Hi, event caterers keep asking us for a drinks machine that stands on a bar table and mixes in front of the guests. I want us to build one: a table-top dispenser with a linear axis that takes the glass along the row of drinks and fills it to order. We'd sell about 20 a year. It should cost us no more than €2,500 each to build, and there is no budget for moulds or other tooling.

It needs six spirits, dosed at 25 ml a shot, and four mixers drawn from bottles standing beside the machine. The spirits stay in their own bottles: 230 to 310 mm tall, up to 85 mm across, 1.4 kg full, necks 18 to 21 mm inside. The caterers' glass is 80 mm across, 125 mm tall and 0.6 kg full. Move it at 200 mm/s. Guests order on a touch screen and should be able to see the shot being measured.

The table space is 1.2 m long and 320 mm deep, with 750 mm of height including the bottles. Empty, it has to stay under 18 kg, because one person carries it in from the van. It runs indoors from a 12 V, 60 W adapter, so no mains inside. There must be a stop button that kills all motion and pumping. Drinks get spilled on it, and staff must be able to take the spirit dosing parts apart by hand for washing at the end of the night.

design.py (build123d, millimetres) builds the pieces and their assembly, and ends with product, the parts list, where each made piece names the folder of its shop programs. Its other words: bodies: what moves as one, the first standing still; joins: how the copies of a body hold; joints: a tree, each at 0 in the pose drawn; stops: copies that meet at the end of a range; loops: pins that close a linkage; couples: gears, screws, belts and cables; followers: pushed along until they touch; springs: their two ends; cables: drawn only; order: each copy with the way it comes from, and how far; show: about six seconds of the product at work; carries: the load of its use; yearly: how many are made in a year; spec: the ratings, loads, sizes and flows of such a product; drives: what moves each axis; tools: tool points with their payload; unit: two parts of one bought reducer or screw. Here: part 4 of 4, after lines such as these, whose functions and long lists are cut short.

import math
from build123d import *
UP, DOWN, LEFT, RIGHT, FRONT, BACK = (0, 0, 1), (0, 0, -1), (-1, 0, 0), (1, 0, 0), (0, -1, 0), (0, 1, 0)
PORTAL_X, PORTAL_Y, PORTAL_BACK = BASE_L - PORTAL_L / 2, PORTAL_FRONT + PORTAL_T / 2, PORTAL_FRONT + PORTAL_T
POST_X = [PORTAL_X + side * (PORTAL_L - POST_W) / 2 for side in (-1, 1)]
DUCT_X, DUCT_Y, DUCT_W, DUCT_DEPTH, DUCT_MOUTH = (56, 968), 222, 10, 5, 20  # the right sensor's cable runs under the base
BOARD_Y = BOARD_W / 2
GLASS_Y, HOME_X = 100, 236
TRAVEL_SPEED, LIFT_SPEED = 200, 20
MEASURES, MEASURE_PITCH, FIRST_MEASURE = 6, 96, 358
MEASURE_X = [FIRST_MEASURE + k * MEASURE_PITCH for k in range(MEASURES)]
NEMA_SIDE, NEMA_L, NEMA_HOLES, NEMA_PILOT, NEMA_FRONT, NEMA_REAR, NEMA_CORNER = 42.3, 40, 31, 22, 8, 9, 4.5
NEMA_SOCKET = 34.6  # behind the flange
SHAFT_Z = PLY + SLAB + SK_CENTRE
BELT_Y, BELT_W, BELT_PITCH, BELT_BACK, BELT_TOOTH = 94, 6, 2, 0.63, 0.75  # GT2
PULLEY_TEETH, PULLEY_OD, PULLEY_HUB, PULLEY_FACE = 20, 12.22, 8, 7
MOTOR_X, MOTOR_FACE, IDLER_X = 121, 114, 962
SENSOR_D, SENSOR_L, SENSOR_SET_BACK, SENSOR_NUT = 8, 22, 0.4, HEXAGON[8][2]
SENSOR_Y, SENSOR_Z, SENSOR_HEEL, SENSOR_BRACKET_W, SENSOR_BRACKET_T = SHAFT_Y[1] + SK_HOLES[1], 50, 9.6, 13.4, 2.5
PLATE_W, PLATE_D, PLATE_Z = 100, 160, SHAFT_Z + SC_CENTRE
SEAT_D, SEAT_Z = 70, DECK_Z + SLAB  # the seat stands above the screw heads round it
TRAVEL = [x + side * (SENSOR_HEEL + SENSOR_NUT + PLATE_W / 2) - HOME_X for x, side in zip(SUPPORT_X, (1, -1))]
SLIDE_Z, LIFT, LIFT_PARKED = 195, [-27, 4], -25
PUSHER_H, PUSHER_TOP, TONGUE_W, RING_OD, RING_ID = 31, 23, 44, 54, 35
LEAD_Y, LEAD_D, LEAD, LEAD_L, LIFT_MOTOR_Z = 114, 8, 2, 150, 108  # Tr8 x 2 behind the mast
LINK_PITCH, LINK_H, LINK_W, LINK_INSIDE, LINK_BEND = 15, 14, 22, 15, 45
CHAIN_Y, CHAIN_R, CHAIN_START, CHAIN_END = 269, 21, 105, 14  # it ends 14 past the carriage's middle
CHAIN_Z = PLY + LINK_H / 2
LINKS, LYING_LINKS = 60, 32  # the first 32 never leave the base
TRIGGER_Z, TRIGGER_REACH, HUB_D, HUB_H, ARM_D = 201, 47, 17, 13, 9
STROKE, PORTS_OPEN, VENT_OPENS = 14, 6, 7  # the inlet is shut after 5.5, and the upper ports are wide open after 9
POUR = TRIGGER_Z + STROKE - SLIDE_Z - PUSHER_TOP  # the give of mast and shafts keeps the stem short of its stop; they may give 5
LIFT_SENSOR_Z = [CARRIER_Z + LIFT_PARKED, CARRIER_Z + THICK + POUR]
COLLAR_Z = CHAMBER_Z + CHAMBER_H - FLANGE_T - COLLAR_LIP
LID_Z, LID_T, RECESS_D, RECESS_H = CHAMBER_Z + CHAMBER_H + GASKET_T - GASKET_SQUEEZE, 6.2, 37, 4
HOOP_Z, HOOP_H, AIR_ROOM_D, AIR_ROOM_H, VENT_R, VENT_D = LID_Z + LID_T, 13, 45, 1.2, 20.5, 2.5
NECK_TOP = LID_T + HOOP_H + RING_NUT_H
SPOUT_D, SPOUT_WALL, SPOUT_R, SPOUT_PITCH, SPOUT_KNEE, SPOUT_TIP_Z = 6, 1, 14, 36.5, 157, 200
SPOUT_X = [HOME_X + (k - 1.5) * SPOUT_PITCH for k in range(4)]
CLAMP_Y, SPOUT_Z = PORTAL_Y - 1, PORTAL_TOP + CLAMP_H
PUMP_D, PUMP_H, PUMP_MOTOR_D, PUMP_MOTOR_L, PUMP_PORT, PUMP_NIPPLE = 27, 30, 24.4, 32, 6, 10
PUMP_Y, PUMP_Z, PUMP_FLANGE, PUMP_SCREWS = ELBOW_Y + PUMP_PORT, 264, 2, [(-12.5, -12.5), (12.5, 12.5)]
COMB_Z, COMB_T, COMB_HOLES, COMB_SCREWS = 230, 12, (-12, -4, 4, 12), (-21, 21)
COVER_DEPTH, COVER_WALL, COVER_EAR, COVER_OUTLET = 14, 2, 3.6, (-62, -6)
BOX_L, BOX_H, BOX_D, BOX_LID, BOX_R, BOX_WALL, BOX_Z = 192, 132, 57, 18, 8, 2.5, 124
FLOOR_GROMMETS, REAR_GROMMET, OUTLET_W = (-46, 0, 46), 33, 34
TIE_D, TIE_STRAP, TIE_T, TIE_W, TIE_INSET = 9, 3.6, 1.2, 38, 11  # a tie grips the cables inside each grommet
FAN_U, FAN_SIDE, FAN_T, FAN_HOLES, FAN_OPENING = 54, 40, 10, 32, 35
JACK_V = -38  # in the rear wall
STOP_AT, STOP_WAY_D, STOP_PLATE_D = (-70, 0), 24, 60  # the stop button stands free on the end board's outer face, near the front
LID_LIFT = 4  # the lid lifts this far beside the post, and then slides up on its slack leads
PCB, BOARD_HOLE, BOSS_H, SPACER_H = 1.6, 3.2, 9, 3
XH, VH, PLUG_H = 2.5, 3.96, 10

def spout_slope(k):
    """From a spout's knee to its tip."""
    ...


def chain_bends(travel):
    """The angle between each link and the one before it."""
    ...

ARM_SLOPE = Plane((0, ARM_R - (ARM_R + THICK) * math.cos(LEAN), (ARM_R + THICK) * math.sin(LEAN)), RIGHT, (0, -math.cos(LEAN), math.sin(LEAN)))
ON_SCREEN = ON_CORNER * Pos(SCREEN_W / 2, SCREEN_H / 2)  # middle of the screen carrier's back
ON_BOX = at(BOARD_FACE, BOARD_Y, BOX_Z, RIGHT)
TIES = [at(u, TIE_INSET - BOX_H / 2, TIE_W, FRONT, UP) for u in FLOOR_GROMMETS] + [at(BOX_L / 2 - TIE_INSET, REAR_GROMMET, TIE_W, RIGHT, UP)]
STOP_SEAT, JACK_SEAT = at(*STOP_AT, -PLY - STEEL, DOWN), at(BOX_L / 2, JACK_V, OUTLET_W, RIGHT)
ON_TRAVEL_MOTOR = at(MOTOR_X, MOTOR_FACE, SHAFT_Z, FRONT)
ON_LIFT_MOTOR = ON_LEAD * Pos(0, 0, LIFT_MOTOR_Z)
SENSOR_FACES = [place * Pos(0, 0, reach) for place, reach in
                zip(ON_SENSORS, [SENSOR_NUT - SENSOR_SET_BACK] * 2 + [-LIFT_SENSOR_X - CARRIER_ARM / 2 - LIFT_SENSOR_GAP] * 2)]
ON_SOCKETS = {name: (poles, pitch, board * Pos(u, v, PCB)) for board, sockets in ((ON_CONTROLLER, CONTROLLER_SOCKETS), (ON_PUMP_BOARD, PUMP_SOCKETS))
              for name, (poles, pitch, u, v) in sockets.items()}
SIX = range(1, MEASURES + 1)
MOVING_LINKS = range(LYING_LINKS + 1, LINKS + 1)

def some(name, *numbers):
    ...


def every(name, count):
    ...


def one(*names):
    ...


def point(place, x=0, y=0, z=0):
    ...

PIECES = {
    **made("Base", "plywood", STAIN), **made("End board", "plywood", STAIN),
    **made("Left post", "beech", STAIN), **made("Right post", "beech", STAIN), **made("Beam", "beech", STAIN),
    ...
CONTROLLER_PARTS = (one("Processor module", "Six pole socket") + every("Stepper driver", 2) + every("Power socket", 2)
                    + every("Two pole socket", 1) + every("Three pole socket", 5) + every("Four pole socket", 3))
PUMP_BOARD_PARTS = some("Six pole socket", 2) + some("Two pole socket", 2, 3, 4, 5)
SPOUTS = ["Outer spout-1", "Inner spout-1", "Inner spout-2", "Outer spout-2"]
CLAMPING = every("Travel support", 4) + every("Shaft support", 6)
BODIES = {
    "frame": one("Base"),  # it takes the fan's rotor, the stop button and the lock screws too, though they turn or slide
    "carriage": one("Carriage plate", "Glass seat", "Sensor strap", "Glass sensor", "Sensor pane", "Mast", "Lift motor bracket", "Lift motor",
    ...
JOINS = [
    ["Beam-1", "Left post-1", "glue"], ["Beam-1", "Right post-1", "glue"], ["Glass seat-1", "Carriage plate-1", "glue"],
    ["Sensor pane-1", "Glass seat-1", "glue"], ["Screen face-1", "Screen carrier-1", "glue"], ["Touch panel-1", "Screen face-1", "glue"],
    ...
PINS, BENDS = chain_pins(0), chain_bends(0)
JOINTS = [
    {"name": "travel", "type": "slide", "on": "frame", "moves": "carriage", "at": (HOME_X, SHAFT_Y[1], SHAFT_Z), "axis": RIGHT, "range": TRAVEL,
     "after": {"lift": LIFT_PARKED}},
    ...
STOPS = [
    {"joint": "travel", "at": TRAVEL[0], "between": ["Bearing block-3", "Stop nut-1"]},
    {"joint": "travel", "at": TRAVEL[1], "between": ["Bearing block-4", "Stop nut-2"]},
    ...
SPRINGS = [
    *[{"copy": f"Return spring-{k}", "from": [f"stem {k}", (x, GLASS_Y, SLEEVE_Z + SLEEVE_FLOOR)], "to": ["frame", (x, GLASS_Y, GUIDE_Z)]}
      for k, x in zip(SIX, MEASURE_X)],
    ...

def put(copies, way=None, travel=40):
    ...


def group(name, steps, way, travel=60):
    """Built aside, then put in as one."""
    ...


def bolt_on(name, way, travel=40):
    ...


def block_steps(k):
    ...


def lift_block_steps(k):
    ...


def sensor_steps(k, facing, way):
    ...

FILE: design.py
def measure_steps(k):
    def part(name):
        return some(name, k)

    return group(f"measure {k}", [
        put(part("Chamber")), put(part("Stem seal"), DOWN), put(part("Collar"), DOWN, 70),
        *group(f"stem {k}", [put(part("Stem")), put(part("Inlet seal"), UP, 10), put(part("Seat washer"), DOWN, 75)], UP, 110),
        put(part("Return spring"), DOWN, 70), put(part("Sleeve"), DOWN, 60), put(part("Trigger"), DOWN, 20), put(part("Lid gasket"), UP),
        *group(f"lid {k}", [put(part("Measure lid")), put(part("Vent spring"), DOWN), put(part("Air valve"), DOWN), put(part("Vent seal"), DOWN),
                            *group(f"vent seat {k}", [put(part("Vent seat")), put(part("Vent seat ring"), UP, 10)], DOWN, 40)], UP),
        put(part("Measure hoop"), UP, 70), put(part("Ring nut"), UP, 60), put(part("Neck plug"), UP, 50)], FRONT, 120)


SCREEN_BACK = tuple(-ARM_SLOPE.z_dir)
SLIDE_STEPS = [
    put(one("Pusher")), *lift_block_steps(1), *lift_block_steps(2), put(every("Pusher screw", 4), FRONT), put(every("Lift rod", 2), UP, 130),
    *[step for low, high in ((8, 10), (7, 9)) for step in (put([CLAMPING[low - 1]], DOWN), put([CLAMPING[high - 1]], UP),
                                                          put(some("Pinch screw", low, high), LEFT, 20))]]
MAST_STEPS = [
    put(one("Mast")), put(one("Nut carrier"), FRONT, 60), put(one("Lead nut"), DOWN), put(every("Lead nut screw", 4), DOWN),
    *group("lift motor", [put(one("Lift motor", "Lift stator", "Lead screw")),
                          *group("lift bracket", [put(one("Lift motor bracket")), put(every("Clinch nut", 2), BACK, 10)], UP, 200),
                          put(every("Lift motor screw", 4), UP), put(some("Motor plug", 2), LEFT)], DOWN, 210),
    *bolt_on("Lift bracket", FRONT)]
LIFT_STEPS = [  # the mast is screwed down before the slide covers its foot
    *group("mast", MAST_STEPS, UP), *bolt_on("Mast", UP),
    *group("slide", SLIDE_STEPS, FRONT), put(every("Lift support screw", 8), FRONT), put(every("Lift support nut", 8), BACK, 15),
    put(every("Carrier washer", 4), FRONT, 10), put(every("Carrier screw", 4), FRONT),
    *group("steady", [put(one("Steady bracket")), put(one("Steady bush"), UP)], UP), *bolt_on("Steady", FRONT), put(every("Steady nut", 2), BACK, 15),
    put(one("Lift sensor bracket"), BACK), put(every("Lift sensor screw", 2), BACK), *sensor_steps(3, RIGHT, DOWN), *sensor_steps(4, RIGHT, UP)]
CARRIAGE_STEPS = [
    put(one("Carriage plate")), put(one("Glass seat"), UP), put(one("Sensor pane"), UP), put(one("Glass sensor"), DOWN),
    put(one("Sensor strap"), DOWN), *bolt_on("Strap", UP), put(every("Strap nut", 4), DOWN, 15),
    put(every("Belt anchor", 2), DOWN), put(every("Belt clamp", 2), DOWN), *bolt_on("Anchor", UP),  # two turns slack until the belt's ends are in
    *[step for k in (1, 2, 3, 4) for step in block_steps(k)], *bolt_on("Block", UP), *LIFT_STEPS, put(every("Shaft", 2), RIGHT, 150),
    put(some("Travel support", 1, 2), LEFT), put(some("Travel support", 3, 4), RIGHT), put(every("Pinch screw", 4), FRONT)]
MOTOR_STEPS = [
    put(one("Motor bracket")), put(one("Travel motor", "Travel stator", "Travel rotor"), BACK), put(every("Travel motor screw", 4), FRONT),
    put(one("Motor plate"), DOWN), *bolt_on("Bracket", UP), put(every("Bracket nut", 4), DOWN, 15), put(one("Pulley"), FRONT),
    put(some("Set screw", 1), UP), put(some("Set screw", 2), LEFT), put(one("Motor plug"), LEFT)]
IDLER_STEPS = [
    put(one("Idler axle")), put(one("Idler race", "Idler"), BACK), put(one("Idler sleeve"), BACK),
    put(some("Shaft support", 1), FRONT), put(some("Shaft support", 2), BACK), put(some("Pinch screw", 5, 6), RIGHT),
    put(one("Idler plate"), DOWN), *bolt_on("Idler", UP)]
RACK_STEPS = [
    put(every("Bottle slide", 6)), put(every("Tube core", 6), DOWN), put(every("Slide spring", 6), FRONT), put(every("Hook pin", 12), RIGHT, 15),
    put(every("Upright", 6), DOWN, 245), put(every("Stop pin", 6), FRONT, 10), put(every("Rail", 2), BACK),
    put(every("Rivet", 12), FRONT), put(every("Holder", 6), FRONT), put(every("Holder screw", 12), BACK),
    put(every("Bottle pad", 6), DOWN), put(every("Pad screw", 6), UP), put(every("Rail spacer", 10), BACK, 15)]
SCREEN_STEPS = [
    put(one("Screen face")), put(one("Screen carrier"), SCREEN_BACK), put(one("Touch panel", "Display board"), SCREEN_BACK),
    put(one("Panel cushion"), SCREEN_BACK), put(one("Screen cover"), SCREEN_BACK), put(every("Cover screw", 4), SCREEN_BACK),
    put(one("Screen arm"), SCREEN_BACK), *bolt_on("Screen", SCREEN_BACK)]
BOX_LID_STEPS = [
    put(one("Box lid")), put(every("Pump board screw", 4), RIGHT), put(every("Spacer", 4), LEFT),
    *group("pump board", [put(one("Pump board")), put(PUMP_BOARD_PARTS, LEFT)], LEFT), put(every("Pump board nut", 4), LEFT)]
BOX_STEPS = [
    put(one("Box")), put(some("Grommet", 1, 2), FRONT), put(some("Grommet", 3, 4), UP), put(every("Cable grommet", 3), DOWN),
    put(some("Cable grommet", 4), BACK), put(one("Fan", "Fan rotor"), RIGHT, 70), put(every("Fan screw", 4), UP),
    put(one("End board"), LEFT), put(every("Box screw", 4), RIGHT, 80),
    *group("controller", [put(one("Controller board")), put(CONTROLLER_PARTS, RIGHT)], RIGHT, 70), put(every("Controller screw", 4), RIGHT, 70),
    *group("stop", [put(one("Stop plate")), put(one("Stop switch", "Stop button"), LEFT), put(one("Stop ring"), RIGHT)], LEFT),
    put(every("Stop plate screw", 2), LEFT), put(one("Supply jack"), BACK), put(one("Jack nut"), FRONT, 25)]
ORDER = [
    put(one("Base")), put(every("Support pad", 4), UP), *group("carriage", CARRIAGE_STEPS, UP),
    put(every("Sensor bracket", 2), UP), put(every("Support screw", 8), UP), *sensor_steps(1, RIGHT, UP), *sensor_steps(2, LEFT, UP),
    *group("travel motor", MOTOR_STEPS, UP), put(every("Motor plate screw", 4), UP),
    *group("idler", IDLER_STEPS, UP), put(every("Idler plate washer", 4), UP, 10), put(every("Idler plate screw", 4), UP),
    {"put": one("Belt"), "in_place": "threaded"},
    put(one("Chain fixed end", "Chain moving end"), UP), put(every("Chain screw", 2) + every("Tail screw", 2), UP),
    *[{"put": [link], "in_place": "opened"} for link in every("Chain link", LINKS)],  # its cheeks spring over the next link's pins
    *group("portal", [put(one("Beam")), put(one("Left post", "Right post"), DOWN, 80)], UP, 260), put(every("Post screw", 4), DOWN, 80),
    *group("rack", RACK_STEPS, FRONT), put(every("Rail screw", 10), FRONT),
    *[step for k in SIX for step in measure_steps(k)], put(every("Lock screw", 6), DOWN, 25),
    put(every("Clamp half", 4), UP), *[put([SPOUTS[k]], tuple(-spout_slope(k).normalized()), 30) for k in (1, 2, 0, 3)],
    put(some("Clamp half", 5, 6, 7, 8), UP), put(every("Clamp screw", 8), UP, 50),
    *group("pumps", [put(one("Pump shelf")), put(every("Pump", 4), UP), put(every("Pump screw", 8), UP), put(every("Hose", 4), UP),
                     put(every("Elbow", 4), UP)], BACK), put(every("Shelf screw", 3), BACK, 70),
    put(one("Hose comb"), BACK), put(every("Comb screw", 2), BACK),
    *group("screen", SCREEN_STEPS, FRONT, 120), put(every("Arm screw", 4), FRONT),
    put(every("Board angle", 2), UP), put(every("Angle screw", 4), UP),
    *group("box", BOX_STEPS, UP, 220), *bolt_on("Board", LEFT), put(every("Board nut", 4), RIGHT, 20),
    {"put": every("Cable tie", len(TIES)), "in_place": "tied"},  # once the leads are plugged into the open box
    {"group": "box lid", "steps": BOX_LID_STEPS}, {"put": ["@box lid"], "path": [(LID_LIFT, 0, 0), (0, 0, BOX_H + 20)]},
    {"put": some("Lid screw", 1, 2), "path": [(40, 0, 0), (0, -BOARD_Y, 0)]}, put(some("Lid screw", 3, 4), RIGHT)]


# Cables and hoses

def cable(d, finish, *runs):
    """A cable along runs of (body, corners); each corner is rounded as far as its two sides allow."""
    corners = [(body, Vector(p)) for body, points in runs for p in points]
    sides = [b - a for (_, a), (_, b) in zip(corners, corners[1:])]
    wanted = [0, *(6 * d * math.tan(math.radians(a.get_angle(b)) / 2) for a, b in zip(sides, sides[1:])), 0]
    shares = [min(1, 0.96 * side.length / max(a + b, 1e-6)) for side, a, b in zip(sides, wanted, wanted[1:])]
    ways = [side.normalized() for side in sides]
    through = [(*corners[0], ways[0])]
    for k, (body, corner) in enumerate(corners[1:-1], 1):
        cut = wanted[k] * min(shares[k - 1], shares[k])
        through += [(body, corner - ways[k - 1] * cut, ways[k - 1]), (body, corner + ways[k] * cut, ways[k])] if cut > 0.3 else [(body, corner, ways[k])]
    through.append((*corners[-1], ways[-1]))
    return {"d": d, "finish": finish, "through": [[body, tuple(p), tuple(way)] for body, p, way in through]}


def twin(d, corners):
    """A red and a black core side by side."""
    def core(finish, side):
        return {"d": d, "finish": finish, "through": [[body, tuple(Vector(p) + Vector(way).cross(Vector(1, 1, 1)).normalized() * side * d / 2), way]
                                                     for body, p, way in cable(d, finish, ("frame", corners))["through"]]}

    return [core("#7a1a14 plastic", 1), core("black plastic", -1)]


def plug(name, rise=15, along=0):
    """From a socket's plug straight out of its board."""
    return [point(ON_SOCKETS[name][2], along, 0, PLUG_H + up) for up in (0, rise)]


def tied(k, across, out):
    """Through the cable tie inside a grommet; across and out are from the tie's middle."""
    return point(ON_BOX * TIES[k], out, across, -9)


def under_box(name, tie, z):
    """From a socket through a tie and down through its grommet in the box's floor, to the height z."""
    x, y, _ = tied(*tie)
    return [*plug(name, x - plug(name)[0][0]), tied(*tie), (x, y, z)]


def chain_cable(d, name, tie, lane, lane_x, *on_carriage):
    """From the box through one lane of the energy chain to the carriage."""
    y, top = CHAIN_Y + lane, CHAIN_Z + 2 * CHAIN_R
    fixed = cable(d, "black rubber", ("frame", [*under_box(name, tie, CHAIN_Z), (lane_x, tied(*tie)[1] + 30, CHAIN_Z), (lane_x, y, CHAIN_Z),
                                                (CHAIN_START, y, CHAIN_Z)]))
    moving = cable(d, "black rubber", ("carriage", [(HOME_X + CHAIN_END - LINK_PITCH / 2, y, top), *on_carriage]))
    links = [[f"link {k}" if k in MOVING_LINKS else "frame", ((a[0] + b[0]) / 2, y, (a[1] + b[1]) / 2), ((b[0] - a[0]) / LINK_PITCH, 0, (b[1] - a[1]) / LINK_PITCH)]
             for k, (a, b) in enumerate(zip(PINS, PINS[1:]), 1) if k >= LYING_LINKS]
    return {**fixed, "through": fixed["through"] + links + moving["through"]}


def off_chain(lane, reach):
    """Where a cable turns after it has left the chain's moving end."""
    return HOME_X - reach, CHAIN_Y + lane, CHAIN_Z + 2 * CHAIN_R


def behind_box(across, out, reach):
    """Through the rear tie and out by the grommet in the box's rear wall."""
    return [tied(3, across, out), point(ON_BOX * TIES[3], out, across, TIE_INSET + reach)]


def slack(w, *corners):
    """A loop in the box that lets the lid slide up until its plugs can be reached."""
    return [point(ON_BOX, u, v, w) for u, v in corners]


def suction_hose(k):  # 1 m long, to dip into a mixer bottle; drawn only as far as the foot of the post
    """From a pump along the back of the beam and down behind the post."""
    x, y, down, near = SPOUT_X[k], PUMP_Y + PUMP_PORT, POST_X[0] - COMB_HOLES[k], PORTAL_BACK + COMB_T / 2
    past = [(x - 42, y + 8 * k, 322), (SPOUT_X[0] - 14, y + 8 * k, 322)][:k]  # behind the pumps to its left
    return cable(SPOUT_D, "clear", ("frame", [(x, y, PUMP_Z + PUMP_H + PUMP_NIPPLE), (x, y, 333), *past, (down, near, 308 + 4 * k), (down, near, 60)]))


SENSOR_TAILS = [point(face, z=-SENSOR_L) for face in SENSOR_FACES]
LEAD_AT = GLASS_Y + LEAD_Y
CABLES = [
    cable(4.5, "black rubber", ("frame", [*under_box("travel motor", (0, 1.8, 0), 20.5), (68, 110, 20.5), (72, MOTOR_FACE + NEMA_SOCKET, SHAFT_Z),
                                          point(ON_TRAVEL_MOTOR, -NEMA_SIDE / 2 - 3, 0, -NEMA_SOCKET)])),
    cable(3, "black rubber", ("frame", [*under_box("left sensor", (0, -2.2, -0.7), 19.6), (56, 166, 19.6), (105, 166, 44), (138, 166, SENSOR_Z), SENSOR_TAILS[0]])),
    cable(3, "black rubber", ("frame", [*under_box("right sensor", (1, 2.2, -0.7), 19.6), (32, DUCT_Y, 19.6), (DUCT_X[0], DUCT_Y, 19.6),
                                        (DUCT_X[0] + 16, DUCT_Y, 2.5), (DUCT_X[1], DUCT_Y, 2.5), (DUCT_X[1], DUCT_Y, 28), (927, DUCT_Y, 28), (927, 197, 66),
                                        (927, SENSOR_Y, 66), (927, SENSOR_Y, SENSOR_Z + SENSOR_D / 2)])),

    chain_cable(4.5, "lift motor", (2, -1.6, 0.8), -1.8, 35, off_chain(-1.8, 46), point(ON_LIFT_MOTOR, -46, 0, -NEMA_SOCKET),
                point(ON_LIFT_MOTOR, -NEMA_SIDE / 2 - 3, 0, -NEMA_SOCKET)),
    chain_cable(2.5, "glass sensor", (1, -0.6, 2.1), -5.6, 47, off_chain(-5.6, 38), (HOME_X - 38, 225, 49.5), (HOME_X, 200, 49.5), (HOME_X, GLASS_Y + 32, 49.5),
                (HOME_X, GLASS_Y + 16, 45), (HOME_X, GLASS_Y, 45), (HOME_X, GLASS_Y, PLATE_Z)),
    chain_cable(2.8, "lower sensor", (2, 2.4, -0.8), 2.3, 29, off_chain(2.3, 52), (HOME_X - 52, 246, 95), (HOME_X - 33, 240, LIFT_SENSOR_Z[0]),
                (HOME_X - 33, LEAD_AT + SENSOR_D / 2, LIFT_SENSOR_Z[0])),
    chain_cable(2.8, "upper sensor", (1, -1.6, -0.8), 5.6, 24, off_chain(5.6, 58), (HOME_X - 58, 232, 96), (HOME_X - 92, 232, 92), (HOME_X - 100, 232, LIFT_SENSOR_Z[1]),
                (HOME_X - 62, LEAD_AT + 6, LIFT_SENSOR_Z[1] + 8), (HOME_X - 48, LEAD_AT, LIFT_SENSOR_Z[1]), SENSOR_TAILS[3]),
    cable(4, "#23265c plastic", ("frame", [*plug("screen"), *behind_box(-2.4, -0.2, 26), (1, 266, 156), (1, 278, 188), (51, 272, 166),
                                           (122, 254, 146), (122, 252, 318), (100, 250, 360), (102, 260, 394),
                                           point(ON_SCREEN, *COVER_OUTLET, -30), point(ON_SCREEN, *COVER_OUTLET, -PCB - 7)])),
    *[core for k, x in enumerate(SPOUT_X[::-1]) for core in twin(1.3, [
        *plug(f"pump {k + 1}", 9 + 2 * k), *slack(49 - 2 * k, (15 + 12 * k, -40), (66, -40), (66, REAR_GROMMET)),
        *behind_box(2.9 - 0.9 * k, -0.8 + 1.1 * k, 22 - 3 * k), (136 - 3.5 * k, 246, 156 + 3 * k), (138 - 3.5 * k, 270, 228 + 3 * k),
        (x - 22, 270, 228 + 3 * k), (x, PUMP_Y, 214), (x, PUMP_Y, PUMP_Z - PUMP_MOTOR_L)])],
    *twin(2.2, [*plug("supply", 12), point(ON_BOX, 54, -20, OUTLET_W), point(ON_BOX, 60, JACK_V, OUTLET_W), point(ON_BOX * JACK_SEAT, 0, -2, -18.5)]),
    *twin(2.2, [*plug("stop", 12), point(ON_BOX, -46, 12, OUTLET_W), point(ON_BOX, *STOP_AT, OUTLET_W), point(ON_BOX * STOP_SEAT, z=-34)]),
    *twin(1.3, [*plug("fan", 9), point(ON_BOX, 12, 58, 32), point(ON_BOX, FAN_U - FAN_SIDE / 2, 58, 32)]),
    *twin(1.8, [*plug("pump link", 18, 5), *slack(41, (-19, -12), (6, -12), (6, 30)), *plug("link", 17, 5)[::-1]]),
    cable(3, "grey plastic", ("frame", [*plug("pump link", 23, -2.5), *slack(46, (-27, -18), (-2, -18), (-2, 34)), *plug("link", 12, -2.5)[::-1]])),
    *[suction_hose(k) for k in range(len(SPOUT_X))]]



def lift_to(start, end):
    return {"move": {"lift": end}, "seconds": abs(end - start) / LIFT_SPEED}


def drive_to(start, end, steps=26):
    """The carriage's run, with the energy chain rolling along."""
    places = [start + (end - start) * (k + 1) / steps for k in range(steps)]
    return [{"move": {"travel": travel, **{f"chain {k}": bends[k - 1] - BENDS[k - 1] for k in MOVING_LINKS}},
             "seconds": abs(end - start) / steps / TRAVEL_SPEED, "steady": True} for travel, bends in zip(places, map(chain_bends, places))]


SERVED = MEASURE_X[3] - HOME_X

product = {
    "name": "Linear axis drinks dispenser",
    "yearly": 20,
    "pieces": PIECES,
    "bodies": BODIES,
    "joins": JOINS,
    "joints": JOINTS,
    "stops": STOPS,
    "loops": [{"between": [f"link {LINKS}", "carriage"], "at": (PINS[-1][0], CHAIN_Y, PINS[-1][1]), "axis": FRONT}],
    "couples": [
        # The anchor is no wheel: it holds the belt's lower run, so one turn of the pulley is 40 of travel
        {"follows": "travel rotor", "drive": "travel", "ratio": 360 / (PULLEY_TEETH * BELT_PITCH), "between": ["Pulley-1", "Belt anchor-1"], "belt": "Belt-1"},
        {"follows": "idler", "drive": "travel rotor", "between": ["Idler-1", "Pulley-1"], "belt": "Belt-1"},
        {"follows": "lead screw", "drive": "lift", "ratio": -360 / LEAD, "between": ["Lead screw-1", "Lead nut-1"], "unit": True}],
    "followers": [*[{"joint": f"measure {k}", "between": [f"Trigger-{k}", "Pusher-1"], "toward": -1} for k in SIX],
                  *[{"joint": f"vent {k}", "between": [f"Air valve-{k}", f"Stem-{k}"], "toward": -1} for k in SIX]],
    "springs": SPRINGS,
    "drives": [{"joint": "travel", "by": ["Travel stator-1", "Travel rotor-1"], "rated": 26, "peak": 50, "speed": TRAVEL_SPEED},
               {"joint": "lift", "by": ["Lift stator-1", "Lead screw-1"], "rated": 60, "peak": 120, "speed": LIFT_SPEED}],
    "tools": [{"on": "Glass seat-1", "at": (HOME_X, GLASS_Y, SEAT_Z), "payload_kg": 0.6},
              {"on": "Pusher-1", "at": (HOME_X, GLASS_Y, SLIDE_Z + PUSHER_TOP), "payload_kg": 4}],  # no mass, but a trigger's 40 N
    # Rails: 12 V from an outside adapter that limits at 5 A, by the supply jack and a transistor against swapped poles.
    #   Sensor rail: 12 V behind a 0.25 A resettable fuse, for the fan (0.1 A) and the four proximity sensors.
    #   Motor rail (1.4 A) and pump rail (1.6 A): 12 V through the stop button's contact, each behind a 2.5 A fuse.
    #   5 V 1 A from the controller's converter, behind a 1 A fuse, for the processor, the drivers' logic and the screen (0.5 A).
    # Travel motor: driver A2, 1.5 A a phase, by the cable over the base. Lift motor: driver A3, 1 A a phase, through the energy chain.
    # Left and right end sensors: inputs A0 and A1, by cables along the base. Lower and upper lift sensors and the glass sensor:
    #   inputs A2, A3 and A6, through the energy chain. The carriage runs only while the lower lift sensor sees the nut carrier.
    #   The upper one ends a pour. Output D11 pulses the glass sensor's lamp, and the reading with it off is taken away as room light.
    # Pumps, 0.4 A each: transistors Q1 to Q4 of the pump board, by four leads up behind the post. Screen: serial port, by the blue cable.
    # Input A7 watches the motor rail, and so the stop button.
    "cables": CABLES,
    "order": ORDER,
    "show": [lift_to(0, LIFT_PARKED), *drive_to(0, SERVED), lift_to(LIFT_PARKED, POUR), lift_to(POUR, LIFT_PARKED), *drive_to(SERVED, 0)],
    "carries": [{"on": ["Glass seat-1"], "newtons": 6}, {"on": every("Ring nut", 6), "newtons": 84}],
    "spec": {
        "grams": 14000,
        "volts": 12, "watts": 60,
        "mates": [["Motor bracket-1", "NEMA 17"], ["Lift motor bracket-1", "NEMA 17"]],
        "work": [{"drive": "lift", "by": "motor", "out": "lift", "travel": LIFT[1] - LIFT[0], "newtons": 40, "rated": 60},
                 {"drive": "travel", "by": "motor", "out": "travel", "travel": TRAVEL[1] - TRAVEL[0], "newtons": 10, "rated": 26}],
        "loads": [{"on": "Pusher-1", "newtons": 40, "way": DOWN, "at": (HOME_X + RING_ID / 2 + 4, GLASS_Y, SLIDE_Z + PUSHER_TOP)}],
        "flows": [  # spirits and mixers
            {"of": "water", "bar": 0.03, "in": (FIRST_MEASURE, GLASS_Y, LID_Z + NECK_TOP + 20), "out": (FIRST_MEASURE + 12, GLASS_Y, COLLAR_Z - 5),
             "open": {"measure 1": 0}, "shut": {"measure 1": STROKE}, "bore": 3},
            {"of": "water", "bar": 0.03, "in": (FIRST_MEASURE + 13, GLASS_Y, COLLAR_Z - 5), "out": (FIRST_MEASURE, GLASS_Y, TRIGGER_Z + STROKE + 2),
             "open": {"measure 1": STROKE}, "shut": {"measure 1": 0}, "bore": 3},
            {"of": "air", "bar": 0.003, "in": (FIRST_MEASURE, GLASS_Y - VENT_R, HOOP_Z + HOOP_H - 2), "out": (FIRST_MEASURE + 14, GLASS_Y, LID_Z + 2),
             "open": {"measure 1": STROKE, "vent 1": STROKE - VENT_OPENS}, "shut": {"measure 1": 0, "vent 1": 0}},
            {"of": "water", "bar": 0.5, "in": (SPOUT_X[0], PUMP_Y + PUMP_PORT, PUMP_Z + PUMP_H + PUMP_NIPPLE - 2),
             "out": tuple(Vector(SPOUT_X[0], SPOUT_KNEE, SPOUT_Z) + spout_slope(0) * 0.98), "bore": 2.5}]}}
